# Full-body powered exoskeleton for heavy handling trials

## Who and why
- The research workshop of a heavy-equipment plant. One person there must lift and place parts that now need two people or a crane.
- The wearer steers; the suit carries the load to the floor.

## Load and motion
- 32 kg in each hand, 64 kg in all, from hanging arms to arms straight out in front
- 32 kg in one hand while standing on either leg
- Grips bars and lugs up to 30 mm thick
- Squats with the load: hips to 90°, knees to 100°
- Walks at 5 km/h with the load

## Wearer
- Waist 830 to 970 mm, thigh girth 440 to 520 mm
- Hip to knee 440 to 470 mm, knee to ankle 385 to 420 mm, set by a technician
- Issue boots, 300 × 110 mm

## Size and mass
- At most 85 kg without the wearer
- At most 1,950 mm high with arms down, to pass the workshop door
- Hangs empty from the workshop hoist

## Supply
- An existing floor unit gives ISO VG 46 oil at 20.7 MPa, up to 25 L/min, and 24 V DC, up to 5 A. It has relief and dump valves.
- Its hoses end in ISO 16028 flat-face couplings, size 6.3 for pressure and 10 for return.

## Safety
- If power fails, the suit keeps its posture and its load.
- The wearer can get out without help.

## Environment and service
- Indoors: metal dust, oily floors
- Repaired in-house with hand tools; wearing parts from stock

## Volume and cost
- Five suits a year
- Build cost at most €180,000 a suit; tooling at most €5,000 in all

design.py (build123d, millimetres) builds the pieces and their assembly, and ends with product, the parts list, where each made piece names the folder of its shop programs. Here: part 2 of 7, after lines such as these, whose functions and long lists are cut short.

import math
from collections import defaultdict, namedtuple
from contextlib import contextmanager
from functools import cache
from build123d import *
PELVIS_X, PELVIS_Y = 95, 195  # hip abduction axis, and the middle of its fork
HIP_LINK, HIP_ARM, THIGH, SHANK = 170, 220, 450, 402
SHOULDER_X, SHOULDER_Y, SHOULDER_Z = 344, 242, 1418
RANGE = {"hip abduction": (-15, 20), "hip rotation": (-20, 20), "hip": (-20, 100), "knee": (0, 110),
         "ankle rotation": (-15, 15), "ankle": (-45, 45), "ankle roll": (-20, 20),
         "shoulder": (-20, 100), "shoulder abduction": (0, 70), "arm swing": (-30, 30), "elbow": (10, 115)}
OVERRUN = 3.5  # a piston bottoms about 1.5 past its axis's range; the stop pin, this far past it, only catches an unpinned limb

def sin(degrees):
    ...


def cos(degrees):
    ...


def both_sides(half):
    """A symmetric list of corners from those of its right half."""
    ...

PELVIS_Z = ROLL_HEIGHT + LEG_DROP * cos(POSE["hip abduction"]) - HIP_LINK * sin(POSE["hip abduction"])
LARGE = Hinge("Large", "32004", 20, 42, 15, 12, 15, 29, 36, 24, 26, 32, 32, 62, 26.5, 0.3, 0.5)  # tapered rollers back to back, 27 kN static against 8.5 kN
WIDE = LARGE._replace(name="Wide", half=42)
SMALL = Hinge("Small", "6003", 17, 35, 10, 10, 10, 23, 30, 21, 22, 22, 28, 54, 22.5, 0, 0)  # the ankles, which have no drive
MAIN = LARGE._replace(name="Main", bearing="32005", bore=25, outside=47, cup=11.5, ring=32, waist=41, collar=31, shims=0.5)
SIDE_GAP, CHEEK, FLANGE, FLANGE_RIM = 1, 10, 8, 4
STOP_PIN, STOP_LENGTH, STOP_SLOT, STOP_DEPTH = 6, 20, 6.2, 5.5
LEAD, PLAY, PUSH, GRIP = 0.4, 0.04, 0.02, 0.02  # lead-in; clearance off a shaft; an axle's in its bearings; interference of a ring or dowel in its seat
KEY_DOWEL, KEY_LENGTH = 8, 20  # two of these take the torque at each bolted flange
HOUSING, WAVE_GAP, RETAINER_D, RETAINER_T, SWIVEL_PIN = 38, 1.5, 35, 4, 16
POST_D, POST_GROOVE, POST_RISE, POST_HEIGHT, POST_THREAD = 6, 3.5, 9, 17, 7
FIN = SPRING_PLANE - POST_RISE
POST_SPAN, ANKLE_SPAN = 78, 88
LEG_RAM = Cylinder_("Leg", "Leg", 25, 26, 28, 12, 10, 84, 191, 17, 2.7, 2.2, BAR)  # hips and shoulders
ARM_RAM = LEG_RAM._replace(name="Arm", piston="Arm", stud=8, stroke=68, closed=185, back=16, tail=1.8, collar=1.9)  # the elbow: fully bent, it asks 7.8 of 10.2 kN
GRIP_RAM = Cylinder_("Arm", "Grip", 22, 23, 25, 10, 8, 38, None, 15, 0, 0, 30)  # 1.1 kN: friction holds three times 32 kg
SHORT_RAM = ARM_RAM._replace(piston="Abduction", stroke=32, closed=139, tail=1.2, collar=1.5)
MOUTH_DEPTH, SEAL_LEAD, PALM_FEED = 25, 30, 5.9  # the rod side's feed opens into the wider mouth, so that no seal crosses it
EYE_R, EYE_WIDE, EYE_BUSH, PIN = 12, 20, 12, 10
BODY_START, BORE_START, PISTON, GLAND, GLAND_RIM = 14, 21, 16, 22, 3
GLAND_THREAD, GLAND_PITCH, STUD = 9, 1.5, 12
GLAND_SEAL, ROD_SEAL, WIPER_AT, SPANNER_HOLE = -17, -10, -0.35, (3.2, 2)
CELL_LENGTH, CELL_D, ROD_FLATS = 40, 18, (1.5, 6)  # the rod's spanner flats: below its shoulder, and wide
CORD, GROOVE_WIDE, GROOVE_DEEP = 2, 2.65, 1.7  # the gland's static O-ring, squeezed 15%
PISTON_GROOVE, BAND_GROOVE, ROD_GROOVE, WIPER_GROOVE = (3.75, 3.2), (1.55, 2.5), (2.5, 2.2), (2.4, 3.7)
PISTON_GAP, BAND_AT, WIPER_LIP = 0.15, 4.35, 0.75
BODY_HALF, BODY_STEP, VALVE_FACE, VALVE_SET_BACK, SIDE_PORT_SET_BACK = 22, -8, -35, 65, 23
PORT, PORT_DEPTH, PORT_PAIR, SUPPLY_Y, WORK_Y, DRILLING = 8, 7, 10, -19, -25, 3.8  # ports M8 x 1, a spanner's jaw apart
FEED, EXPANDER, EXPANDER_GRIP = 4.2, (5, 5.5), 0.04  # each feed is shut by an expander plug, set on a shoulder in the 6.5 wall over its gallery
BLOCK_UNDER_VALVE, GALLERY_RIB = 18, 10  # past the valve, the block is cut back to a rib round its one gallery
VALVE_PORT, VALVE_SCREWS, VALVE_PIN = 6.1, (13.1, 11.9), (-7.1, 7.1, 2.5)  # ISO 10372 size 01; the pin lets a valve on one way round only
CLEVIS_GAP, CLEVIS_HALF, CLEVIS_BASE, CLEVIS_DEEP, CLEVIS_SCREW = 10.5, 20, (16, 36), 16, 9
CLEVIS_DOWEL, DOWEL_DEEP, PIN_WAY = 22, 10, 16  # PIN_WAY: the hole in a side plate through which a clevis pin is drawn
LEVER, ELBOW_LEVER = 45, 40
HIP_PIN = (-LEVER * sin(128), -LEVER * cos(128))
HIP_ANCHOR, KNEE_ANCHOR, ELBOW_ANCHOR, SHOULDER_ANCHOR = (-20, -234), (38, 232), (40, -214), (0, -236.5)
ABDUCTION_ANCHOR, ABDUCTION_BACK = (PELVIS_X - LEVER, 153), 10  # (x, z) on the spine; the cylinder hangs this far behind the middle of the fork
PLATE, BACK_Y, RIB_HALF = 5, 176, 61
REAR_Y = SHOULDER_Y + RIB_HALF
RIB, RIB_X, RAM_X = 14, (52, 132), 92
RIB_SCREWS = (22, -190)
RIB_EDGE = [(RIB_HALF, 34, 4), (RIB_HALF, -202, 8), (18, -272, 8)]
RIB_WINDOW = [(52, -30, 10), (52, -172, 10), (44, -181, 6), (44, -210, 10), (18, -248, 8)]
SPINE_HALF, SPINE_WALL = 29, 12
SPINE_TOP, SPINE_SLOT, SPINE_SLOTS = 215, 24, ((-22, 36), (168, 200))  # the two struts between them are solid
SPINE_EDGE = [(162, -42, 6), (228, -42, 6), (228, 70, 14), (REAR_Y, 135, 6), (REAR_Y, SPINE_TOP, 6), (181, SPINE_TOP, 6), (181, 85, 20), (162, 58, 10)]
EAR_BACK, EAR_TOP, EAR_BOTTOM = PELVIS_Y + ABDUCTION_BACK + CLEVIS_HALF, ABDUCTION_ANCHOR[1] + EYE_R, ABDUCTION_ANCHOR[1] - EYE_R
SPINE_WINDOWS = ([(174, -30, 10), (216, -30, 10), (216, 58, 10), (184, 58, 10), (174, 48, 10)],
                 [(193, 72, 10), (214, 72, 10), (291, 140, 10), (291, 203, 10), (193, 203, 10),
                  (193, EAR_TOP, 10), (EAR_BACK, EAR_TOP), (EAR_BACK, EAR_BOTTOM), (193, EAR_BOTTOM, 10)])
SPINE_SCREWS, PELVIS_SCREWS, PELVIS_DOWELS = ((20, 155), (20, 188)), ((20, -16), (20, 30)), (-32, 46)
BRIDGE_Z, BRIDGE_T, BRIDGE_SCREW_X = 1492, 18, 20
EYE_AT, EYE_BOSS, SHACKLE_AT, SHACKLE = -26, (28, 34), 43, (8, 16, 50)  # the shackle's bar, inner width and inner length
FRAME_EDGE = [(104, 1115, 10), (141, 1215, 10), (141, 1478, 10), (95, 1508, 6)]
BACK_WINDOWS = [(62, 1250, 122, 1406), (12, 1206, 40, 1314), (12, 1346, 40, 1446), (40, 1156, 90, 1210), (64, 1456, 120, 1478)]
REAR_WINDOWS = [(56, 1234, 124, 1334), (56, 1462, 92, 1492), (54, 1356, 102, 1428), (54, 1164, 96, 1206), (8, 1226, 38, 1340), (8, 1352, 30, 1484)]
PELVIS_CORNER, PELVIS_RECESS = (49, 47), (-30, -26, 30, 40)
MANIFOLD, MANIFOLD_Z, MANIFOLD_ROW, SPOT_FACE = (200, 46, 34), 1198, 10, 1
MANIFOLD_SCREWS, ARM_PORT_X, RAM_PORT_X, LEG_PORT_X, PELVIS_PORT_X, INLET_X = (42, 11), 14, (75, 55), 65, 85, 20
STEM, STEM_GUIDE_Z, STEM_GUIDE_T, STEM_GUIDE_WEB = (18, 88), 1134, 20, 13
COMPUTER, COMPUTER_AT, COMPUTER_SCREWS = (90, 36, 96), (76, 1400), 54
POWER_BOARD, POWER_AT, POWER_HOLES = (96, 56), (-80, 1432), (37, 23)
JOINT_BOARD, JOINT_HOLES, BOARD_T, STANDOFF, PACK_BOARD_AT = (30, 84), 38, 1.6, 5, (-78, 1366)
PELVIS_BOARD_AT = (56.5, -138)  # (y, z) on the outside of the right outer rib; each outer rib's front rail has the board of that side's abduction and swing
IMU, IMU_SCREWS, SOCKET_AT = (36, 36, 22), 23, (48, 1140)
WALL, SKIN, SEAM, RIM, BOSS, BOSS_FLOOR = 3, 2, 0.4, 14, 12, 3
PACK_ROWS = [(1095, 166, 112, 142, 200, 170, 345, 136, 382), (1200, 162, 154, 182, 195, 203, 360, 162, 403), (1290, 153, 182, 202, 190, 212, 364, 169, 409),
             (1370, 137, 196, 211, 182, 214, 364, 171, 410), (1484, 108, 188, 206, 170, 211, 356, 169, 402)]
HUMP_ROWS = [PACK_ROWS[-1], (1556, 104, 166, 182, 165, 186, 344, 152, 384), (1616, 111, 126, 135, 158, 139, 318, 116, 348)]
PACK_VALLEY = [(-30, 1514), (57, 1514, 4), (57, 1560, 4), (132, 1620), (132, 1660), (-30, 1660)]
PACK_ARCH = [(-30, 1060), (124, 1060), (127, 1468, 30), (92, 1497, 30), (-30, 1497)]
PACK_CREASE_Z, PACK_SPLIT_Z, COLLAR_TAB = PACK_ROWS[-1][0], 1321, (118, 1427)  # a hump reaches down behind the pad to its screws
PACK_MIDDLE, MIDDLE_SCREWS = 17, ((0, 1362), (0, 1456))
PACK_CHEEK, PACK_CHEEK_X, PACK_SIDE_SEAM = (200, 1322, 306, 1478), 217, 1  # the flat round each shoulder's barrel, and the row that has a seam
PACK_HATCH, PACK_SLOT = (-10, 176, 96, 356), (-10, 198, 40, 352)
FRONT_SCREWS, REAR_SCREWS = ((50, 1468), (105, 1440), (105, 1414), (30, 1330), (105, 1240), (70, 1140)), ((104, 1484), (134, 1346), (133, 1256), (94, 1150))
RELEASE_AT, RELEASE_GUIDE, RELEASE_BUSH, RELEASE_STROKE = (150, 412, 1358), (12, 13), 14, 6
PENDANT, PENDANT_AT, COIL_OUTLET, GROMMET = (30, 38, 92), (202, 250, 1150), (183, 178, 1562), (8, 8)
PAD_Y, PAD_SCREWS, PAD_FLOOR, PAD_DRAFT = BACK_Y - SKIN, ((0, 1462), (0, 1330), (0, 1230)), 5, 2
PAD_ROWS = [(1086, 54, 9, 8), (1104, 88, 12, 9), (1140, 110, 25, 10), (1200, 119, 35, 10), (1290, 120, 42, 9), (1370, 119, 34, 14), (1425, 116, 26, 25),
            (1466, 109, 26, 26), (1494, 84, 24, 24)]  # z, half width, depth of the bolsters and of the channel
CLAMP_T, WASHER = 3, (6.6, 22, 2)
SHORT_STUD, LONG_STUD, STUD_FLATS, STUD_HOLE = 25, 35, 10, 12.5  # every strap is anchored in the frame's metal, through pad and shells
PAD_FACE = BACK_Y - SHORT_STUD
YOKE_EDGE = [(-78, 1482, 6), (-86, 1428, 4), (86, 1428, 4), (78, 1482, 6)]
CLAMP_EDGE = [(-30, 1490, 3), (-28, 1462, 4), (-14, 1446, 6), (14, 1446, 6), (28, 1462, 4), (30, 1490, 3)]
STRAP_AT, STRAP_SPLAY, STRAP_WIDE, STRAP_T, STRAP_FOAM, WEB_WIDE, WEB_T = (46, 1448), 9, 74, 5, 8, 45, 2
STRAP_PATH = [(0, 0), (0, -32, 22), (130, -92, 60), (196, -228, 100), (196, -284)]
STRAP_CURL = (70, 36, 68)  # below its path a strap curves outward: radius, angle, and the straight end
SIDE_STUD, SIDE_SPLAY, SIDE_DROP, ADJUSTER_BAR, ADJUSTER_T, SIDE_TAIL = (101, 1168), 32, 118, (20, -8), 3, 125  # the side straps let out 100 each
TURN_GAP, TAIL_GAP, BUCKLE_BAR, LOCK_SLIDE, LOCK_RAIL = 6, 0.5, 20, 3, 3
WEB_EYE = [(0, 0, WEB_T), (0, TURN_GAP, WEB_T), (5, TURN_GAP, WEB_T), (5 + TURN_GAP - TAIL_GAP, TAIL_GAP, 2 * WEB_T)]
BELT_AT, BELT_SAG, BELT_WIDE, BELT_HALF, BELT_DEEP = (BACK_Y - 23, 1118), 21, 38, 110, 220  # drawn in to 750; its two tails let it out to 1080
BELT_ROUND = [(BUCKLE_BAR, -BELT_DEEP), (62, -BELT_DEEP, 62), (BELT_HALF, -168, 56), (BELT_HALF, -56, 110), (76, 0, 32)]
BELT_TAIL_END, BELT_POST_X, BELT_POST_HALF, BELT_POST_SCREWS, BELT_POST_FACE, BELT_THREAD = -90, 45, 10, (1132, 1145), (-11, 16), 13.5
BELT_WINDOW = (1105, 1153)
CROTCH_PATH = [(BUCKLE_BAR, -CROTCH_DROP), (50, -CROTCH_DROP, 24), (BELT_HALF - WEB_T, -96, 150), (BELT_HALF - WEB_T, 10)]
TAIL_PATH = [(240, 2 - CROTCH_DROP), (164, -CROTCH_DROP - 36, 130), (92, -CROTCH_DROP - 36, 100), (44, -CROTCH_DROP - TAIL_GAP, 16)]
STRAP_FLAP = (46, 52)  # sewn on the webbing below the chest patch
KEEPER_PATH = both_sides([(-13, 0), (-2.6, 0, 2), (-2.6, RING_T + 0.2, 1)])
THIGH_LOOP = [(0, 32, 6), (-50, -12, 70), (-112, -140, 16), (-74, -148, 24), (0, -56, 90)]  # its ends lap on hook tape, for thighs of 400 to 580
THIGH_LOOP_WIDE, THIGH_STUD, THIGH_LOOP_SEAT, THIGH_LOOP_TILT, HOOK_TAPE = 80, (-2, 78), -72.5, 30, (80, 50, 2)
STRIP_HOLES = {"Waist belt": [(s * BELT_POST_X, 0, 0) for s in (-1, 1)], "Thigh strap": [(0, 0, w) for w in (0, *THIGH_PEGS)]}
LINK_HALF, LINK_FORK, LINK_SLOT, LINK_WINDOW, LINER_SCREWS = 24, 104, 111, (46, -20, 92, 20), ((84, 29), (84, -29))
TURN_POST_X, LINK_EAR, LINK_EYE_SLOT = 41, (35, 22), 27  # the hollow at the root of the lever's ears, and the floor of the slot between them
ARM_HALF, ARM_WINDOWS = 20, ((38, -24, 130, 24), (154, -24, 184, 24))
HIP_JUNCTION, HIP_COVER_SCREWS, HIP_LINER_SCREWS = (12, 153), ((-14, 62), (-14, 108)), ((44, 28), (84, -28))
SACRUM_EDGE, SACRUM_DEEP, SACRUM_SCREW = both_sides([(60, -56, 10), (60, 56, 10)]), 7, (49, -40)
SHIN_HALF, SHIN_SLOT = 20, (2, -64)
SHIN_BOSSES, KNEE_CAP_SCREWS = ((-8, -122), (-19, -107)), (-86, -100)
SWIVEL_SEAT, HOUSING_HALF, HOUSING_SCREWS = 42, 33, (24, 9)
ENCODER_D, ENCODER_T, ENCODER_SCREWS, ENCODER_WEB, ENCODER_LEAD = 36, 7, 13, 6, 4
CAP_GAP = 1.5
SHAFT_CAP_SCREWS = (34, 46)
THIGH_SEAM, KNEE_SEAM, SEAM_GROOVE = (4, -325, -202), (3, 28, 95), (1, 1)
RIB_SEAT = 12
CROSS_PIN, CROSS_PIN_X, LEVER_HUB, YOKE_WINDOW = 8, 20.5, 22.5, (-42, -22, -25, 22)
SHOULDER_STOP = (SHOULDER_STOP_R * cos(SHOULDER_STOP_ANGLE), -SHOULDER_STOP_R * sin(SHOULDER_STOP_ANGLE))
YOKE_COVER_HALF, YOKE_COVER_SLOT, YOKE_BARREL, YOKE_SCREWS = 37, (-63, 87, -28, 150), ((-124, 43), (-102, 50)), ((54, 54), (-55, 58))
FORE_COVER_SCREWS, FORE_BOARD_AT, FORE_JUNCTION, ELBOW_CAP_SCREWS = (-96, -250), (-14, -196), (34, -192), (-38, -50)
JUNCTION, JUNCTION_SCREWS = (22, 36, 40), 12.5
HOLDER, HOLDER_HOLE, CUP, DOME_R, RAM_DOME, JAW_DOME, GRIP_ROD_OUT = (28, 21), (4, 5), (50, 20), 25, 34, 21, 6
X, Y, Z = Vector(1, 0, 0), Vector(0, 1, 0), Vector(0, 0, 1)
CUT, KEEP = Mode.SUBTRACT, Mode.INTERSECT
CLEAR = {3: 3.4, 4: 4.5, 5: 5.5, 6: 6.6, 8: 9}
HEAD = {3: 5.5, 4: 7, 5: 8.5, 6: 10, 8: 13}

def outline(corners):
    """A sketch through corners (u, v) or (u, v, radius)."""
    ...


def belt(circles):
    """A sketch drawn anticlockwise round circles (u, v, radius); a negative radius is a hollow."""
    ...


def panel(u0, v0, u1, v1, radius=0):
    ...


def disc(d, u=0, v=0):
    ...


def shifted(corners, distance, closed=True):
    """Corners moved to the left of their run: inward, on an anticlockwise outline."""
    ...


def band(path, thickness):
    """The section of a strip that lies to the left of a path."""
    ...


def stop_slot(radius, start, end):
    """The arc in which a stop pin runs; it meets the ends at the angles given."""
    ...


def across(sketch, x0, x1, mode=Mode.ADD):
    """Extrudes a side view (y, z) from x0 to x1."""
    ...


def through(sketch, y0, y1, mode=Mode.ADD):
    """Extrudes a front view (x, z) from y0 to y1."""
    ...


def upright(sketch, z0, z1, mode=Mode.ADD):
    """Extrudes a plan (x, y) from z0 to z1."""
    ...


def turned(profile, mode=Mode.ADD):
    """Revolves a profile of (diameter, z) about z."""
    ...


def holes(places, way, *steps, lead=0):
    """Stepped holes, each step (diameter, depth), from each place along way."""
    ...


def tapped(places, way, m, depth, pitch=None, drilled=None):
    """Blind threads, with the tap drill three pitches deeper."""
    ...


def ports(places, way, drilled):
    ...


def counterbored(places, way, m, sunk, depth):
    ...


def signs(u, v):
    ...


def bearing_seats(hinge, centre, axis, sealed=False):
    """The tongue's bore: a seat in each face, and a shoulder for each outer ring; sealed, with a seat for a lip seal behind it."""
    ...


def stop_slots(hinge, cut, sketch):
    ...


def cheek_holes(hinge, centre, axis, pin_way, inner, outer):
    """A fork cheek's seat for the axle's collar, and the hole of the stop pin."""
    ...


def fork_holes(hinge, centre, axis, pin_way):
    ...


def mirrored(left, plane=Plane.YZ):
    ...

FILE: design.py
def swivel_bore(w, bottom, towards, swing):
    holes([(0, 0, bottom)], Z, (w.bush, HOUSING / 2), lead=LEAD)
    holes([(0, 0, bottom + HOUSING)], -Z, (w.bush, HOUSING / 2), lead=LEAD)
    for angle in towards:
        upright(stop_slot(w.stop, angle + swing[0], angle + swing[1]), bottom, bottom + STOP_DEPTH, CUT)


def hooked(spring, span):
    """The length of a spring, between the middles of its hooks' wire, on posts that are span apart."""
    return span + POST_GROOVE + spring.wire


@cache
def make_spring(spring, fitted):
    r, half = (spring.outer - spring.wire) / 2, spring.wire / 2
    with BuildPart() as p:
        upright(disc(spring.outer) - disc(spring.outer - 2 * spring.wire), r + POST_D / 2, fitted - r - POST_D / 2)
        through(panel(-r - half / 2, 0, r + half / 2, fitted, r) - panel(half - r, half, r - half, fitted - half, r - spring.wire), -half, half)
    return p.part


def encoder_seat(web, reach):
    """Holes for the encoder's nose and screws in a web whose back is at x = web, and a way fore and aft for its lead."""
    holes([(web, 0, 0)], X, (12.6, ENCODER_WEB))
    holes([(web, 0, s * ENCODER_SCREWS) for s in (-1, 1)], X, (2.3, ENCODER_WEB))
    holes([(web + ENCODER_WEB + ENCODER_LEAD, -reach, 0)], Y, (6, 2 * reach))


def joint_cap(radius, web, rim, screws, foot, tail):
    """A cup over an axle's end that carries the encoder; its tail stands on the link at x = foot."""
    way = math.copysign(1, screws[0])
    near, far = sorted(abs(z) for z in screws)
    with BuildPart() as p:
        across(disc(2 * radius), web, rim)
        chamfer(p.edges().sort_by(Axis.X)[-1], min(4, (rim - web) / 4))
        across(belt([(0, 0, radius - 6), (0, way * far, 7)]), web, web + tail)
        across(belt([(0, way * near, 6), (0, way * far, 6)]), foot, web)
        holes([(rim, 0, 0)], -X, (max(2 * radius - 18, ENCODER_D + 1), rim - web - ENCODER_WEB))
        encoder_seat(web, radius + 1)
        counterbored([(web + tail, 0, z) for z in screws], -X, 4, web + tail - foot - BOSS_FLOOR, web + tail - foot)
    return p.part


def axle_end(h):
    return h.half + SIDE_GAP + CHEEK + FLANGE


@cache
def make_knee_cap():
    return joint_cap(42, axle_end(LARGE) + CAP_GAP, 77, KNEE_CAP_SCREWS, SHIN_HALF, 5)


@cache
def make_ankle_cap():
    web, rim, z = axle_end(SMALL) + CAP_GAP, 62, SWIVEL_SEAT - 6
    with BuildPart() as p:
        across(disc(60), web, rim)
        chamfer(p.edges().sort_by(Axis.X)[-1], 4)
        across(panel(-16, 10, 16, z + 5.5, 5), web, web + 6)
        across(panel(-16, z - 5.5, 16, z + 5.5, 5), SMALL.half, web)
        holes([(rim, 0, 0)], -X, (42, rim - web - ENCODER_WEB))
        encoder_seat(web, 31)
        counterbored([(web + 6, y, z) for y in (-9, 9)], -X, 4, web + 6 - SMALL.half - BOSS_FLOOR, web + 6 - SMALL.half)
    return p.part


@cache
def make_elbow_cap():
    web = axle_end(SMALL) + CAP_GAP
    return joint_cap(21, web, web + 9, ELBOW_CAP_SCREWS, SMALL.half, WALL)


@cache
def make_shaft_cap():
    return joint_cap(21, CAP_GAP, CAP_GAP + 9, SHAFT_CAP_SCREWS, 0, WALL)


# ================================================================ cylinders
def body_end(c):
    return BORE_START + PISTON + c.stroke + GLAND


def cylinder_bore(c, mouth, way, depth):
    """The gland's thread, the mouth for its seal and the piston's bore, with a cone that leads the seals into each."""
    core, run_out, slope = c.gland - GLAND_PITCH, GLAND_THREAD + 3, cos(SEAL_LEAD) / sin(SEAL_LEAD) / 2
    wall = [(c.gland, 0), (c.gland, GLAND_THREAD + 0.5), (core, GLAND_THREAD + 0.5), (core, run_out), (c.mouth, run_out + (core - c.mouth) * slope),
            (c.mouth, MOUTH_DEPTH), (c.bore, MOUTH_DEPTH + (c.mouth - c.bore) * slope), (c.bore, depth)]
    cutter = Solid.revolve(Plane.XZ * outline([(0, 0), *[(d / 2, z) for d, z in wall], (0, depth)]), 360, Axis.Z)
    add(Plane(mouth, z_dir=way) * cutter, mode=CUT)


def valve_face(centre, supply_depth, work_depth):
    """ISO 10372 size 01 on a face that looks toward -y: P at -x and T beside it, A and B along z."""
    centre = Vector(centre)
    holes([centre + X * (s * VALVE_PORT) for s in (-1, 1)], Y, (DRILLING, supply_depth))
    holes([centre + Z * (s * VALVE_PORT) for s in (-1, 1)], Y, (DRILLING, work_depth))
    tapped([centre + Vector(u, 0, v) for u, v in signs(*VALVE_SCREWS)], Y, 4, 8.5)


def valve_pin_hole(centre):
    u, v, d = VALVE_PIN
    holes([Vector(centre) + Vector(u, 0, v)], Y, (d, 3))


def feeds(c):
    """Where the two work galleries break into the bore."""
    return BORE_START + DRILLING / 2 + 1, body_end(c) - GLAND - 0.5


def valve_height(c):
    """On the short body, the valve's upper work port lies right over the rod side's feed."""
    return feeds(c)[1] - VALVE_PORT if c is SHORT_RAM else body_end(c) - VALVE_SET_BACK


def cylinder_ports(c):
    """The face (z, way out) of the two supply ports, the faces of the work galleries' plugs, and the feeds that are plugged."""
    foot, head = (BODY_START, -Z), (body_end(c), Z)
    return (foot, [foot], feeds(c)[:1]) if c is SHORT_RAM else (foot if c is ARM_RAM else head, [head, foot], feeds(c))


@cache
def make_cylinder_body(c):
    """Barrel and valve manifold in one block, its eye at the origin."""
    end, valve, to_bore = body_end(c), valve_height(c), -VALVE_FACE - c.bore / 2 + 2
    (supply, out), galleries, plugged = cylinder_ports(c)
    block = min(supply, valve - BLOCK_UNDER_VALVE)
    with BuildPart() as p:
        upright(panel(-c.back, VALVE_FACE, c.back, c.back), BODY_START, end)
        upright(panel(-BODY_HALF, VALVE_FACE, BODY_HALF, BODY_STEP), block, end)
        for s in (-1, 1) * (block > BODY_START):
            across(panel(2 * VALVE_FACE, 0, -c.back, block, 8), s * GALLERY_RIB, s * BODY_HALF, CUT)
        for s in (-1, 1) * (c is ARM_RAM):
            across(panel(2 * VALVE_FACE, valve + BLOCK_UNDER_VALVE, -c.back, end + 10, 8), s * GALLERY_RIB, s * BODY_HALF, CUT)
        across(outline([(-EYE_R, BODY_START), (-EYE_R, -EYE_R, EYE_R), (EYE_R, -EYE_R, EYE_R), (EYE_R, BODY_START)]), -EYE_WIDE / 2, EYE_WIDE / 2)
        holes([(EYE_WIDE / 2, 0, 0)], -X, (EYE_BUSH, EYE_WIDE), lead=LEAD)
        cylinder_bore(c, (0, 0, end), -Z, end - BORE_START)
        ports([(s * PORT_PAIR, SUPPLY_Y, supply) for s in (-1, 1)], -out, abs(supply - valve) + 2)
        for z, way in galleries:
            ports([(0, WORK_Y, z)], -way, abs(z - valve) - VALVE_PORT + 1)
        holes([(0, VALVE_FACE, z) for z in plugged], Y, EXPANDER, (FEED, to_bore))
        valve_face((0, VALVE_FACE, valve), SUPPLY_Y - VALVE_FACE + 3, WORK_Y - VALVE_FACE)
        valve_pin_hole((0, VALVE_FACE, valve))
        if c is SHORT_RAM:
            holes([(0, VALVE_FACE, feeds(c)[1])], Y, (DRILLING, to_bore))
        if c is LEG_RAM:
            for s in (-1, 1):
                ports([(s * BODY_HALF, SUPPLY_Y, end - SIDE_PORT_SET_BACK)], X * -s, BODY_HALF - PORT_PAIR)
    return p.part


def rod_length(c):
    return c.closed - CELL_LENGTH - BORE_START if c.closed else PISTON + c.stroke + GLAND + GLAND_RIM + GRIP_ROD_OUT


def band_places(c):
    """The gripper's piston, at 3 MPa, has one band: a second would cross its feed."""
    return [PISTON / 2 + s * BAND_AT for s in ((1,) if c is GRIP_RAM else (-1, 1))]


def piston_grooves(c):
    """(floor diameter, from z, to z)"""
    grooves = sorted([(PISTON / 2, *PISTON_GROOVE), *[(z, *BAND_GROOVE) for z in band_places(c)]])
    return [(c.bore - 2 * depth, z - width / 2, z + width / 2) for z, depth, width in grooves]


def grooved(d, grooves):
    return [corner for floor, z0, z1 in grooves for corner in ((d, z0), (floor, z0), (floor, z1), (d, z1))]


def rod_profile(c):
    piston, rod, top, relief, stub = c.bore - 2 * PISTON_GAP, c.rod - PLAY, rod_length(c), c.stud - 2, c.rod + 4
    return [(0, -c.tail), (stub - 1, -c.tail), (stub, 0.5 - c.tail), (stub, 1), (piston - 1, 1), (piston, 1.5), *grooved(piston, piston_grooves(c)),
            (piston, PISTON - 1.5), (piston - 1, PISTON - 1), (stub, PISTON - 1), (stub, PISTON + c.collar), (rod, PISTON + c.collar), (rod, top - 0.6), (rod - 0.6, top),
            (relief, top), (relief, top + 2.5), (c.stud, top + 2.5), (c.stud, top + STUD - 1), (relief, top + STUD), (0, top + STUD)]


def rod_flats(c):
    """(across flats, from z, to z)"""
    top = rod_length(c) - ROD_FLATS[0]
    return c.rod - (2 if c.rod > 10 else 1), top - ROD_FLATS[1], top


@cache
def make_piston_rod(c):
    flats, z0, z1 = rod_flats(c)
    with BuildPart() as p:
        turned(rod_profile(c))
        for s in (-1, 1):
            across(panel(-c.rod, z0, c.rod, z1), s * flats / 2, s * c.rod, CUT)
    return p.part


def spanner_radius(c):
    return (c.gland + c.rod + 6) / 4


def gland_grooves(c):
    """The wiper's and the rod seal's: (floor diameter, from z, to z)."""
    return [(c.rod + 2 * depth, z + width / 2, z - width / 2) for z, (depth, width) in ((WIPER_AT, WIPER_GROOVE), (ROD_SEAL, ROD_GROOVE))]


def gland_profile(c):
    nose, groove, relief, w, lip = c.mouth - PLAY, c.mouth - 2 * GROOVE_DEEP, c.gland - 2.2, GROOVE_WIDE / 2, c.rod + 2 * WIPER_LIP
    bore = grooved(c.rod, gland_grooves(c))
    return [(c.rod, -GLAND), (nose - 1.6, -GLAND), (nose, 1.5 - GLAND), (nose, GLAND_SEAL - w), (groove, GLAND_SEAL - w), (groove, GLAND_SEAL + w),
            (nose, GLAND_SEAL + w), (nose, -GLAND_THREAD), (c.gland, 1 - GLAND_THREAD), (c.gland, -2.5), (relief, -2.5), (relief, 0),
            (c.gland + 1, 0), (c.gland + 1, GLAND_RIM), (lip, GLAND_RIM), (lip, bore[0][1]), *bore[1:]]


@cache
def make_gland(c):
    with BuildPart() as p:
        turned(gland_profile(c))
        holes([(s * spanner_radius(c), 0, GLAND_RIM) for s in (-1, 1)], -Z, SPANNER_HOLE)
    return p.part


@cache
def make_clevis(half):
    """Anchor of a cylinder, and tie between two side plates; the pin is at the origin."""
    near, far = CLEVIS_BASE
    with BuildPart() as p:
        across(outline(both_sides([(CLEVIS_DEEP, -far, 3), (CLEVIS_DEEP, -near)])), -half, half)
        across(outline([(-EYE_R, -near), (EYE_R, -near), (EYE_R, EYE_R, EYE_R), (-EYE_R, EYE_R, EYE_R)]), -CLEVIS_HALF, CLEVIS_HALF)
        across(panel(-EYE_R, -near, EYE_R, EYE_R), -CLEVIS_GAP, CLEVIS_GAP, CUT)
        holes([(CLEVIS_HALF, 0, 0)], -X, (PIN, 2 * CLEVIS_HALF), lead=LEAD)
        for s in (-1, 1):
            tapped([(s * half, y, z) for y, z in clevis_screws((0, 0), -1)], X * -s, 6, 14)
            holes([(s * half, *clevis_dowel((0, 0), -1))], X * -s, (STOP_PIN - GRIP, DOWEL_DEEP + 1))
    return p.part


def clevis_dowel(anchor, way):
    return anchor[0], anchor[1] + way * CLEVIS_DOWEL


def clevis_screws(anchor, way):
    return [(anchor[0] + s * CLEVIS_SCREW, anchor[1] + way * sum(CLEVIS_BASE) / 2) for s in (-1, 1)]


@cache
def make_junction():
    """Two tees for pressure and return; it stands on x = 0."""
    t, w, h = JUNCTION
    with BuildPart() as p:
        across(panel(-w / 2, -h / 2, w / 2, h / 2, 2), 0, t)
        for s in (-1, 1):
            ports([(t / 2, y, s * h / 2) for y in (-PORT_PAIR, PORT_PAIR)], Z * -s, h / 2)
        ports([(t, y, 0) for y in (-PORT_PAIR, PORT_PAIR)], -X, t / 2)
        holes([(t, 0, s * JUNCTION_SCREWS) for s in (-1, 1)], -X, (CLEAR[4], t))
    return p.part


# ================================================================ back frame and pelvis
def frame_screws():
    """Where the back and rear plates are screwed to ribs, spine and bridge: (x, z) for M6."""
    left = [(x, SHOULDER_Z + z) for x in RIB_X for z in RIB_SCREWS] + [(x, PELVIS_Z + z) for x, z in SPINE_SCREWS]
    return both_sides(left + [(BRIDGE_SCREW_X, BRIDGE_Z + BRIDGE_T / 2)])


def frame_plate(windows):
    through(outline(both_sides(FRAME_EDGE)), 0, PLATE)
    for x0, z0, x1, z1 in windows:
        for s in (-1, 1):
            through(panel(s * x0, z0, s * x1, z1, 8), 0, PLATE, CUT)


def harness_studs():
    """(x, z): the yoke's, and the two side straps'."""
    return [PAD_SCREWS[0], *both_sides([SIDE_STUD])]


def belt_window(s, z0, z1):
    return panel(s * (BELT_POST_X - BELT_POST_HALF - 1), z0, s * (BELT_POST_X + BELT_POST_HALF + 1), z1)


@cache
def make_back_plate():
    with BuildPart() as p:
        frame_plate(BACK_WINDOWS)
        holes([(x, 0, z) for x, z in frame_screws()], Y, (CLEAR[6], PLATE), lead=3.45)
        for m, screwed in ((4, both_sides(FRONT_SCREWS)), (6, PAD_SCREWS[1:])):
            holes([(x, 0, z) for x, z in screwed], Y, (m, PLATE))
        holes([(x, 0, z) for x, z in harness_studs()], Y, (CLEAR[6], PLATE))
        holes([(s * BELT_POST_X, PLATE, z) for z in BELT_POST_SCREWS for s in (-1, 1)], -Y, (CLEAR[5], PLATE), lead=2.9)
    return p.part


def manifold_screws():
    return [(x, MANIFOLD_Z + z) for x, z in signs(*MANIFOLD_SCREWS)]


def computer_screws():
    return [(COMPUTER_AT[0], COMPUTER_AT[1] + s * COMPUTER_SCREWS) for s in (-1, 1)]


def board_posts():
    return ([(POWER_AT[0] + x, POWER_AT[1] + z) for x, z in signs(*POWER_HOLES)]
            + [(PACK_BOARD_AT[0] + s * JOINT_HOLES, PACK_BOARD_AT[1]) for s in (-1, 1)])


@cache
def make_rear_plate():
    with BuildPart() as p:
        frame_plate(REAR_WINDOWS)
        holes([(x, PLATE, z) for x, z in frame_screws()], -Y, (CLEAR[6], PLATE), lead=3.45)
        holes([(0, PLATE, STEM_GUIDE_Z)], -Y, (CLEAR[8], PLATE))
        for m, places in ((3, board_posts()), (4, [*both_sides(REAR_SCREWS), *MIDDLE_SCREWS, *computer_screws()]), (5, manifold_screws()), (8, [SOCKET_AT])):
            holes([(x, PLATE, z) for x, z in places], -Y, (m, PLATE))
    return p.part


@cache
def make_rib():
    """Carries one bearing of a shoulder shaft, whose axis is the origin; the seat opens toward +x."""
    with BuildPart() as p:
        across(outline(both_sides(RIB_EDGE)), -RIB / 2, RIB / 2)
        across(outline(both_sides(RIB_WINDOW)), -RIB / 2, RIB / 2, CUT)
        holes([(RIB / 2, 0, 0)], -X, (MAIN.outside - GRIP, RIB_SEAT), (MAIN.waist, RIB), lead=LEAD)
        holes([(RIB / 2, y, z) for y, z in clevis_screws(SHOULDER_ANCHOR, -1)], -X, (CLEAR[6], RIB))
        holes([(RIB / 2, *clevis_dowel(SHOULDER_ANCHOR, -1))], -X, (STOP_PIN + GRIP, RIB))
        holes([(RIB / 2, y, z) for y, z in both_sides([SHOULDER_STOP])], -X, (CROSS_PIN - GRIP, RIB))
        holes([(RIB / 2, s * y, 0) for y in SHAFT_CAP_SCREWS for s in (-1, 1)], -X, (4, RIB))
        tapped([(-RIB / 2, y, PELVIS_BOARD_AT[1] + z) for y, z in signs(PELVIS_BOARD_AT[0], JOINT_HOLES)], X, 3, 7)
        for s in (-1, 1):
            tapped([(0, s * RIB_HALF, z) for z in RIB_SCREWS], Y * -s, 6, 13, drilled=15)
            holes([(0, s * RIB_HALF, z - SHOULDER_Z) for _, z in REAR_SCREWS[1:3]], Y * -s, (9, 1.5))  # room for the tips of the shell's screws
    return p.part


@cache
def make_spine():
    """Joins the pelvis plates to the back frame, and anchors the abduction cylinders in two forks; z = 0 is the height of the abduction axes."""
    inner, (pin_x, pin_z), middle = LARGE.half + SIDE_GAP, ABDUCTION_ANCHOR, PELVIS_Y + ABDUCTION_BACK
    with BuildPart() as p:
        across(outline(SPINE_EDGE), -SPINE_HALF, SPINE_HALF)
        for window in SPINE_WINDOWS:
            across(outline(window), -SPINE_HALF, SPINE_HALF, CUT)
        for z0, z1 in SPINE_SLOTS:
            through(panel(-SPINE_SLOT / 2, z0, SPINE_SLOT / 2, z1, 9), 0, REAR_Y, CUT)
        through(panel(-pin_x - EYE_R, EAR_BOTTOM, pin_x + EYE_R, EAR_TOP, EYE_R), middle - CLEVIS_HALF, EAR_BACK)
        holes([(x, REAR_Y, z) for x, z in both_sides(SPINE_SCREWS)], -Y, (6, SPINE_WALL + 2))
        holes([(x, BACK_Y + PLATE, z) for x, z in both_sides(SPINE_SCREWS[1:])], Y, (6, SPINE_WALL + 2))
        tapped([(x, BACK_Y + PLATE, z) for x, z in both_sides(SPINE_SCREWS[:1])], Y, 6, 13)
        for s in (-1, 1):
            across(panel(middle - CLEVIS_GAP, EAR_BOTTOM, middle + CLEVIS_GAP, EAR_TOP), s * (pin_x - EYE_R - 2), s * (pin_x + EYE_R), CUT)
            holes([(s * pin_x, middle - CLEVIS_HALF, pin_z)], Y, (PIN, 2 * CLEVIS_HALF))
            holes([(x, PELVIS_Y + s * inner, z) for x, z in both_sides(PELVIS_SCREWS)], Y * -s, (8, SPINE_WALL + 4))
            holes([(0, PELVIS_Y + s * inner, z) for z in PELVIS_DOWELS], Y * -s, (KEY_DOWEL - GRIP, KEY_LENGTH - CHEEK))
        holes([(0, REAR_Y, STEM_GUIDE_Z - PELVIS_Z)], -Y, (8, SPINE_WALL + 10))
        holes([(s * IMU_SCREWS, SHOULDER_Y, SPINE_TOP) for s in (-1, 1)], -Z, (4, SPINE_WALL))
    return p.part


@cache
def make_bridge():
    """Ties the tops of the two plates; its boss lifts the eye out of the shell's valley."""
    d, height = EYE_BOSS
    with BuildPart() as p:
        upright(panel(-SPINE_HALF, -RIB_HALF, SPINE_HALF, RIB_HALF, 4), 0, BRIDGE_T)
        upright(disc(d, 0, EYE_AT), BRIDGE_T, height)
        upright(panel(-22, -6, 22, 44, 8), 0, BRIDGE_T, CUT)
        for s in (-1, 1):
            tapped([(x, s * RIB_HALF, BRIDGE_T / 2) for x in (-BRIDGE_SCREW_X, BRIDGE_SCREW_X)], Y * -s, 6, 13, drilled=15)
        tapped([(0, EYE_AT, height)], -Z, 10, 19)
    return p.part


@cache
def make_pelvis_plate():
    (px, pz), t = PELVIS_CORNER, CHEEK / 2
    half = [(px, -pz, 9), (PELVIS_X, 0, LARGE.radius + 1), (px, pz, 9)]
    with BuildPart() as p:
        through(belt([*half, *[(-u, v, r) for u, v, r in reversed(half)]]), -t, t)
        through(panel(*PELVIS_RECESS, 8), t - 4, t, CUT)
        for s in (-1, 1):
            cheek_holes(LARGE, (s * PELVIS_X, 0, 0), Y, X * -s, -t, t)
            through(panel(s * 36, -28, s * 58, 28, 8), -t, t, CUT)
        counterbored([(x, t, z) for x, z in both_sides(PELVIS_SCREWS)], -Y, 8, 5, CHEEK)
        holes([(0, t, z) for z in PELVIS_DOWELS], -Y, (KEY_DOWEL + GRIP, CHEEK))
        holes([(x, t, z) for x, z in both_sides([SACRUM_SCREW])], -Y, (4, CHEEK))
    return p.part


def manifold_ports():
    """(x, y, z, name): pressure is the front row, return the rear one; on both sides a shoulder's pressure port is its +x one."""
    h = MANIFOLD[2] / 2
    return [(s * x, row * MANIFOLD_ROW, z, name) for s in (1, -1) for row, ram_x in zip((-1, 1), RAM_PORT_X[::s])
            for x, z, name in ((ARM_PORT_X, h, "arm"), (ram_x, h, "shoulder"), (LEG_PORT_X, -h, "leg"), (PELVIS_PORT_X, -h, "pelvis"))]


@cache
def make_manifold():
    w, t, h = (v / 2 for v in MANIFOLD)
    with BuildPart() as p:
        through(panel(-w, -h, w, h, 3), -t, t)
        for s in (-1, 1):
            tapped([(s * w, row * MANIFOLD_ROW, 0) for row in (-1, 1)], X * -s, 12, 10, drilled=w)
            ports([(x, y, z) for x, y, z, _ in manifold_ports() if z * s > 0], Z * -s, h)
            tapped([(s * INLET_X, s * MANIFOLD_ROW, -h)], Z, 12, 12, drilled=h)
        counterbored([(x, t, z) for x, z in signs(*MANIFOLD_SCREWS)], -Y, 5, SPOT_FACE, 2 * t)
    return p.part


@cache
def make_stem_guide():
    """On the rear plate, which is y = 0: it takes the tether's pull off the stems' threads."""
    rows, r, h = [(s * INLET_X, MANIFOLD[1] / 2 + s * MANIFOLD_ROW) for s in (-1, 1)], STEM[0] / 2 + 4, STEM_GUIDE_T / 2
    with BuildPart() as p:
        upright(outline([(-INLET_X - r, 0), (INLET_X + r, 0), (INLET_X + r, rows[1][1] + r, r), (INLET_X - r, rows[1][1] + r, r - 1), (INLET_X - r, rows[0][1] + r, 5),
                         (-INLET_X - r, rows[0][1] + r, r)]), -h, h)
        holes([(x, y, h) for x, y in rows], -Z, (STEM[0] + 0.5, 2 * h))
        counterbored([(0, MANIFOLD[1], 0)], -Y, 8, MANIFOLD[1] - STEM_GUIDE_WEB, MANIFOLD[1])
    return p.part


@cache
def make_joint_board():
    w, h = JOINT_BOARD
    with BuildPart() as p:
        upright(panel(-h / 2, -w / 2, h / 2, w / 2), 0, BOARD_T)
        holes([(s * JOINT_HOLES, 0, 0) for s in (-1, 1)], Z, (3.2, BOARD_T))
    return p.part


@cache
def make_power_board():
    w, h = POWER_BOARD
    with BuildPart() as p:
        upright(panel(-w / 2, -h / 2, w / 2, h / 2), 0, BOARD_T)
        holes([(x, y, 0) for x, y in signs(*POWER_HOLES)], Z, (3.2, BOARD_T))
    return p.part


# ================================================================ back shell
def lofted(sections, wall=0, ruled=True, mode=Mode.ADD):
    """A body through plans (z, corners); with wall, the room inside it."""
    loft([Pos(0, 0, z) * outline(shifted(corners, wall)) for z, corners in sections], ruled=ruled, mode=mode)


def screw_wells(places, way, length):
    """Wells through a shell for M4 screws; each place is the face that its boss stands on."""
    counterbored([Vector(place) - way * length for place in places], way, 4, length - BOSS_FLOOR, length)


def pack_sections(rows):
    return [(z, [(-20, front), (fx, front + 2, 16), (x0, y0, 22), (x1, y1, 36), (rx, rear, 30), (-20, rear)]) for z, front, fx, x0, y0, x1, y1, rx, rear in rows]


@cache
def pack_skin():
    """The left half of the back shell, with its shoulder hump and the arch round the pad."""
    bottom, top, (y0, z0, y1, z1), (seam_z, seam) = PACK_ROWS[0][0], HUMP_ROWS[-1][0], PACK_CHEEK, pack_sections(PACK_ROWS)[PACK_SIDE_SEAM]
    rx, ry, rz = RELEASE_AT
    with BuildPart() as room:
        for rows in (PACK_ROWS, HUMP_ROWS):
            lofted(pack_sections(rows), SKIN, ruled=False)
        across(panel(y0 + SKIN, z0 + SKIN, y1 - SKIN, z1 - SKIN, 4), 190, PACK_CHEEK_X - SKIN)
        upright(panel(-30, 0, 300, 500), bottom + SKIN, top - 8, KEEP)
        through(outline(shifted(PACK_VALLEY, -SKIN)), 0, 500, CUT)
        through(outline(shifted(PACK_ARCH, -SKIN)), 0, BACK_Y, CUT)
        for x, z in REAR_SCREWS + MIDDLE_SCREWS:
            through(disc(BOSS, x, z), REAR_Y + PLATE, 500, CUT)
    with BuildPart() as p:
        for rows in (PACK_ROWS, HUMP_ROWS):
            lofted(pack_sections(rows), ruled=False)
        across(panel(*PACK_CHEEK, 6), 190, PACK_CHEEK_X)
        upright(panel(160, SHOULDER_Y, 220, 380) - outline(shifted(seam, SEAM)), seam_z + 1, seam_z + 1 + SEAM_GROOVE[0], CUT)
        through(outline(PACK_VALLEY), 0, 500, CUT)
        through(outline(PACK_ARCH), 0, PAD_Y, CUT)
        add(room.part, mode=CUT)
        upright(panel(*PACK_HATCH, 8), bottom - 1, bottom + SKIN + 1, CUT)
        upright(panel(*PACK_SLOT, 8), PACK_VALLEY[0][1] - SKIN - 1, PACK_VALLEY[0][1] + 1, CUT)
        across(disc(2 * YOKE_BARREL[0][1] - 16, SHOULDER_Y, SHOULDER_Z), 180, 240, CUT)
        holes([(x, PAD_Y, z) for x, z in FRONT_SCREWS], Y, (CLEAR[4], SKIN))
        holes([(x, PAD_Y, z) for x, z in PAD_SCREWS[1:]], Y, (CLEAR[6], SKIN))
        holes([(x, PAD_Y, z) for x, z in harness_studs()[:2]], Y, (STUD_HOLE, SKIN))
        for window in (belt_window(1, *BELT_WINDOW), panel(*BACK_WINDOWS[0], 25)):
            through(window, PAD_Y, BACK_Y, CUT)
        screw_wells([(x, REAR_Y + PLATE, z) for x, z in REAR_SCREWS + MIDDLE_SCREWS], -Y, 130)
        through(disc(20, rx, rz), ry - 2 * WALL, ry)
        holes([(rx, ry - 2 * WALL, rz)], Y, (16, WALL), (CLEAR[6], 2 * WALL))
    return p.part


def rear_panel(x0, x1, z0, z1):
    skin = pack_skin()
    with BuildPart() as p:
        add(skin)
        upright(panel(x0, SHOULDER_Y + SEAM, x1, 500), z0, z1, KEEP)
        if not x0:
            mirror(about=Plane.YZ)
    return p.part

@cache
def front_panel(hump):
    """The two meet in the crease under the hump."""
    skin, (x, z), gap = pack_skin(), COLLAR_TAB, SEAM / 2 if hump else -SEAM / 2
    with BuildPart() as upper:
        upright(panel(-30, 0, 300, 500), PACK_CREASE_Z + gap, 1700)
        through(outline([(-30, z + gap), (x - gap, z + gap, 6), (x - gap, z + 30), (x - 30 - gap, PACK_CREASE_Z + 1), (-30, PACK_CREASE_Z + 1)]), PAD_Y - 1, BACK_Y + 1)
    with BuildPart() as p:
        add(skin)
        upright(panel(SEAM / 2, 0, 300, SHOULDER_Y - SEAM), 1000, 1700, KEEP)
        add(upper.part, mode=KEEP if hump else CUT)
    return p.part


@cache
def make_spine_cover():
    return rear_panel(0, PACK_MIDDLE - SEAM, PACK_SPLIT_Z + SEAM, 1700)


@cache
def make_collar_l():
    """It has the outlet of the stop switch's lead."""
    collar, (x, y, z), (d, length) = front_panel(hump=True), COIL_OUTLET, GROMMET
    with BuildPart() as p:
        add(collar)
        across(disc(2 * d, y, z), x - length - 4, x)
        holes([COIL_OUTLET], -X, (d, 30))
    return p.part


@cache
def make_collar_r():
    return mirrored(front_panel(hump=True))


@cache
def make_flank_l():
    return front_panel(hump=False)


@cache
def make_hood_l():
    return rear_panel(PACK_MIDDLE + SEAM, 300, PACK_SPLIT_Z + SEAM, 1700)


@cache
def make_skirt_l():
    return rear_panel(SEAM, 300, 1000, PACK_SPLIT_Z - SEAM)


# ================================================================ harness
def pad_section(z, w, bolster, channel):
    half = [(w, 1), (w - 3, -0.5 * bolster), (0.86 * w, -0.9 * bolster), (0.62 * w, -bolster), (0.28 * w, -0.6 * channel - 0.4 * bolster)]
    crown = Edge.make_spline([Vector(x, y, z) for x, y in [*half, (0, -channel), *both_sides(half)[len(half):]]], parameters=[0, 1, 2.4, 4.2, 6.4, 8.2, 10, 12.2, 14, 15.4, 16.4])
    return Face(Wire([crown, Edge.make_line(crown @ 1, crown @ 0)]))


def drafted(sketch, y, depth):
    """A moulded hollow that narrows from y, over depth along y."""
    extrude(Plane.XZ.offset(-y) * sketch, abs(depth), dir=Y * math.copysign(1, depth), taper=PAD_DRAFT, mode=CUT)


@cache
def pad_front():
    """Two bolsters with a channel for the spine between them, a flat for the straps' yoke, and wells for two washers; its back is y = 0."""
    bottom, top, run = PAD_ROWS[0][0] + 1, PAD_ROWS[-1][0] - 1, 60 * sin(PAD_DRAFT)
    with BuildPart() as p:
        loft([pad_section(*row) for row in PAD_ROWS])
        across(outline([(0, bottom), (0, top), (PAD_FACE - PAD_Y, top - run, 3), (PAD_FACE - PAD_Y, 1402, 20), (-60, 1370), (-60, bottom + run)]), -130, 130, KEEP)
        for x, z in PAD_SCREWS[1:]:
            drafted(disc(WASHER[1] + 2, x, z), -PAD_FLOOR - 15, 15)
    return p.part


@cache
def make_back_pad():
    """Soft integral-skin foam; the studs and the belt's posts pass through it, and its back clears the shell's screws."""
    front = pad_front()
    with BuildPart() as p:
        add(front)
        for x, z in harness_studs():
            drafted(disc(STUD_HOLE + 2, x, z), 0, -40)
        holes([(x, 0, z) for x, z in PAD_SCREWS[1:]], -Y, (CLEAR[6], PAD_FLOOR))
        for x, z in both_sides(FRONT_SCREWS):
            drafted(disc(HEAD[4] + 2, x, z), 0, -4.5)
        for s in (-1, 1):
            x0, x1 = s * BELT_POST_X - BELT_POST_HALF - 2, s * BELT_POST_X + BELT_POST_HALF + 2
            drafted(panel(x0, BELT_WINDOW[0], x1, BELT_WINDOW[1]), 0, -40)
    return p.part


def belt_post_blank():
    """Stands on the back plate; the origin is the belt's screw, on its sloping face."""
    (y, z), (low, high) = BELT_AT, [(-t * sin(BELT_SAG), t * cos(BELT_SAG)) for t in BELT_POST_FACE]
    foot, top = BACK_Y - y, BELT_POST_SCREWS[1] + 6 - z
    with BuildPart() as p:
        across(outline([low, (foot, FRAME_EDGE[0][1] + 1 - z), (foot, top), (foot - 16, top, 3), high]), -BELT_POST_HALF, BELT_POST_HALF)
        tapped([(0, foot, at - z) for at in BELT_POST_SCREWS], -Y, 5, 10.5, drilled=12.5)
    return p.part


@cache
def make_belt_post():
    blank = belt_post_blank()
    with BuildPart() as p:
        add(blank)
        tapped([(0, 0, 0)], Y * cos(BELT_SAG) + Z * sin(BELT_SAG), 6, BELT_THREAD)
    return p.part


@cache
def make_strap_yoke():
    with BuildPart() as p:
        through(outline(YOKE_EDGE), 0, WEB_T)
        holes([(0, 0, PAD_SCREWS[0][1])], Y, (CLEAR[6], WEB_T))
    return p.part


@cache
def make_yoke_clamp():
    with BuildPart() as p:
        through(outline(CLAMP_EDGE), 0, CLAMP_T)
        holes([(0, 0, PAD_SCREWS[0][1])], Y, (CLEAR[6], CLAMP_T))
    return p.part


def webbing_path():
    """Along the front of the padding."""
    path = shifted(STRAP_PATH, STRAP_T, closed=False)
    return [towards(path[1], path[2], 30), *path[2:]]


def cushion_path():
    """Along its back, from below the yoke to above the side strap."""
    path = shifted(STRAP_PATH, -STRAP_FOAM, closed=False)
    return [towards(path[1], path[2], 24), path[2], towards(path[3], path[2], 28)]


def towards(a, b, length):
    return tuple(Vector(a[:2]) + (Vector(b[:2]) - Vector(a[:2])).normalized() * length)[:2]


def eye_place(path):
    """Where a path starts in its lock: x runs along it, y toward its tail."""
    return Plane(path[0][:2], x_dir=Vector(path[1][:2]) - Vector(path[0][:2]), z_dir=-Z).location


def doubled(path, tail):
    """A path that starts round a lock's wedge, with its tail coming back on the right."""
    return [*tail, *[(*tuple((eye_place(path) * Pos(u, v)).position)[:2], r) for u, v, r in reversed(WEB_EYE)], *path[1:]]


def lying_on(path):
    """A tail that lies along a path, from its free end."""
    return shifted(path, -TAIL_GAP, closed=False)[:0:-1]


def side_run():
    """From the adjuster, whose foot is the origin, to the tip of the padding and up its back."""
    reach = STRAP_PATH[-1][0] + SHORT_STUD + WEB_T - LONG_STUD
    return [ADJUSTER_BAR, (reach, -SIDE_DROP, 8), (reach, 70 - SIDE_DROP)]


def side_path():
    run = side_run()
    return doubled(run, lying_on([run[0], towards(*run[:2], SIDE_TAIL)]))


def belt_path():
    return both_sides(doubled(BELT_ROUND, lying_on([*BELT_ROUND[:3], (BELT_HALF, BELT_TAIL_END)])))


def thigh_path():
    """Once round, and on inside its own first end."""
    inner = shifted(THIGH_LOOP, WEB_T + HOOK_TAPE[2])
    return [towards(THIGH_LOOP[1], THIGH_LOOP[0], 22), *THIGH_LOOP[1:], (0, inner[0][1] + 5, THIGH_LOOP[0][2]), *inner[1:3], towards(inner[3], inner[2], 13)]


STRIPS = {"Shoulder pad": (STRAP_PATH, STRAP_T, STRAP_WIDE), "Shoulder webbing": (webbing_path(), WEB_T, WEB_WIDE),
          "Shoulder cushion": (cushion_path(), STRAP_FOAM, STRAP_WIDE),
          "Waist belt": (belt_path(), WEB_T, BELT_WIDE), "Thigh strap": (thigh_path(), WEB_T, THIGH_LOOP_WIDE), "Side strap": (side_path(), WEB_T, BELT_WIDE),
          "Crotch strap": (doubled(CROTCH_PATH, lying_on([*CROTCH_PATH[:2], towards(*CROTCH_PATH[1:3], 40)])), WEB_T, BELT_WIDE),
          "Strap tail": (doubled(CROTCH_PATH, TAIL_PATH), WEB_T, BELT_WIDE),
          "Keeper": (KEEPER_PATH, 1, 40)}


@cache
def make_strap(name):
    """A length of padding or webbing that follows a path in plan."""
    path, thickness, width = STRIPS[name]
    with BuildPart() as p:
        upright(band(path, thickness), -width / 2, width / 2)
        if name in STRIP_HOLES:
            holes(STRIP_HOLES[name], -Y if name == "Waist belt" else -X, (CLEAR[6], thickness))
    return p.part


def curl_place(share):
    """A place on the middle of a strap's straight end, from where its curve starts: x runs on, y outward."""
    radius, angle, length = STRAP_CURL
    return Pos(0, radius) * Rot(0, 0, angle) * Pos(length * share, -radius)


def strap_end(s, lift):
    return Plane((STRAP_PATH[-1][0] + lift, STRAP_PATH[-1][1]), x_dir=-Y, z_dir=X * s)


def curled(name):
    """A layer of the left shoulder strap, with its end curving out toward the hip."""
    strap, (path, thickness, width), (radius, angle, _) = make_strap(name), STRIPS[name], STRAP_CURL
    middle = [(0, 0), (radius * math.tan(math.radians(angle / 2)), 0, radius), tuple(curl_place(1).position)[:2]]
    with BuildPart() as p:
        add(strap)
        extrude(strap_end(1, path[-1][0] - STRAP_PATH[-1][0]) * band(shifted(middle, -width / 2, closed=False), width), thickness, dir=X)
    return p.part


@cache
def make_shoulder_pad_l():
    return curled("Shoulder pad")


@cache
def make_shoulder_webbing_l():
    return curled("Shoulder webbing")


@cache
def make_shoulder_pad_r():
    return mirrored(make_shoulder_pad_l(), Plane.XY)


@cache
def make_shoulder_webbing_r():
    return mirrored(make_shoulder_webbing_l(), Plane.XY)


@cache
def make_chest_patch():
    with BuildPart() as p:
        upright(panel(-36, -21, 36, 21, 18), 0, 3)
    return p.part


@cache
def make_strap_flap():
    wide, long = STRAP_FLAP
    with BuildPart() as p:
        upright(panel(-wide / 2, -long / 2, wide / 2, long / 2, 2), 0, WEB_T)
    return p.part


# ================================================================ hip
def driven(name):
    return RANGE[name][0] - OVERRUN, RANGE[name][1] + OVERRUN


@cache
def make_hip_link():
    """From its lever, across the abduction axis (y), out to the fork of the rotation axis. The right one lies upside down."""
    r, inner = LARGE.radius, LARGE.half + SIDE_GAP
    outer, end, swing = inner + CHEEK, HIP_LINK + TURN_POST_X, driven("hip abduction")[1]
    with BuildPart() as p:
        through(outline([(0, -r), (LINK_FORK - 30, -r, 20), (LINK_FORK, -outer, 10), (end + 10, -outer), (end + 10, outer),
                         (LINK_FORK, outer, 10), (LINK_FORK - 30, r, 20), (0, r)]), -LINK_HALF, LINK_HALF)
        through(panel(LINK_SLOT, -inner, end + 30, inner, 8), -r, r, CUT)
        upright(outline([(-r, -LINK_HALF), (HIP_LINK + 12, -LINK_HALF, 20), (end + 8, -5, 4), (end + 8, 5, 4),
                         (HIP_LINK + 12, LINK_HALF, 20), (-r, LINK_HALF)]), -outer, outer, KEEP)
        through(disc(2 * r), -LARGE.half, LARGE.half)
        through(belt([(0, 0, r), (-LINK_EAR[0], LINK_EAR[1], -8), (-LEVER, 0, EYE_R), (-LINK_EAR[0], -LINK_EAR[1], -8)]),
                ABDUCTION_BACK - CLEVIS_HALF, ABDUCTION_BACK + CLEVIS_HALF)
        upright(panel(-2 * LEVER, ABDUCTION_BACK - CLEVIS_GAP, -LINK_EYE_SLOT, ABDUCTION_BACK + CLEVIS_GAP, 8), -r, r, CUT)
        holes([(-LEVER, ABDUCTION_BACK + CLEVIS_HALF, 0)], -Y, (PIN, 2 * CLEVIS_HALF), lead=LEAD)
        through(panel(*LINK_WINDOW, 9), -r, r, CUT)
        for s in (-1, 1):
            tapped([(x, s * LINK_HALF, z) for x, z in LINER_SCREWS], Y * -s, 4, 9)
        bearing_seats(LARGE, (0, 0, 0), Y)
        stop_slots(LARGE, through, stop_slot(LARGE.stop, 180 - swing, 180 + swing))
        fork_holes(LARGE, (HIP_LINK, 0, 0), Z, -X)
        for s in (-1, 1):
            holes([(HIP_LINK + k * TURN_POST_X, 0, s * outer) for k in (-1, 1)], Z * -s, (5, CHEEK))
    return p.part


@cache
def make_abduction_cap():
    """Carries the encoder behind the abduction axle; it stands on the hip link's rear face, with z along the link."""
    web, feet = axle_end(LARGE) + CAP_GAP, [(z, x) for x, z in LINER_SCREWS]
    with BuildPart() as p:
        across(disc(42), web, web + 9)
        chamfer(p.edges().sort_by(Axis.X)[-1], 2)
        across(belt([(0, 0, 15), *[(*foot, 7) for foot in feet]]), web, web + WALL)
        across(belt([(0, 38, 6), (12, 70, 6), (-12, 70, 6)]), web, web + WALL, CUT)
        for foot in feet:
            across(disc(BOSS, *foot), LINK_HALF, web)
        holes([(web + 9, 0, 0)], -X, (ENCODER_D + 1, 9 - ENCODER_WEB))
        encoder_seat(web, 22)
        screw_wells([(LINK_HALF, *foot) for foot in feet], -X, web + WALL - LINK_HALF)
    return p.part


def hip_junction_screws():
    return [(HIP_JUNCTION[0], HIP_JUNCTION[1] + s * JUNCTION_SCREWS) for s in (-1, 1)]


@cache
def make_hip_arm():
    """From the rotation axis forward to the hip's tongue and lever, which is the origin."""
    r, post_y = LARGE.radius, HIP_ARM - POST_SPAN
    low, high = driven("hip")
    with BuildPart() as p:
        upright(outline(both_sides([(ARM_HALF, 0), (ARM_HALF, HIP_ARM - 36, 20), (r, HIP_ARM - 14, 30), (r, HIP_ARM + r, r)])), -r, r)
        across(disc(2 * r), -WIDE.half, WIDE.half)
        across(belt([(0, 0, r), (*HIP_PIN, EYE_R)]), -CLEVIS_HALF, CLEVIS_HALF)
        upright(panel(-CLEVIS_GAP, -80, CLEVIS_GAP, 24, 8), -50, 50, CUT)
        upright(panel(-TURN_POST_X - 7, post_y - 7, TURN_POST_X + 7, post_y + 7, 5), -FIN, FIN)
        for window in ARM_WINDOWS:
            across(panel(*window, 9), -r, r, CUT)
        for s in (-1, 1):
            tapped([(s * ARM_HALF, y, z) for y, z in HIP_LINER_SCREWS], X * -s, 4, 10)
            swing = [90 + s * 90 + a for a in RANGE["hip rotation"]]
            upright(Pos(0, HIP_ARM) * stop_slot(LARGE.stop, *swing), LARGE.half - STOP_DEPTH, LARGE.half, CUT)
        bearing_seats(WIDE, (0, 0, 0), X, sealed=True)
        bearing_seats(LARGE, (0, HIP_ARM, 0), Z)
        stop_slots(WIDE, across, stop_slot(WIDE.stop, 270 - low, 270 - high))
        holes([(CLEVIS_HALF, *HIP_PIN)], -X, (PIN, 2 * CLEVIS_HALF), lead=LEAD)
        tapped([(s * TURN_POST_X, post_y, FIN) for s in (-1, 1)], -Z, 5, 9)
        holes([(x, y, r) for x, y in both_sides([*HIP_COVER_SCREWS, hip_junction_screws()[1]])], -Z, (4, r - ARM_WINDOWS[0][3] + 2))
        tapped([(x, y, r) for x, y in both_sides(hip_junction_screws()[:1])], -Z, 4, 10)
    return p.part
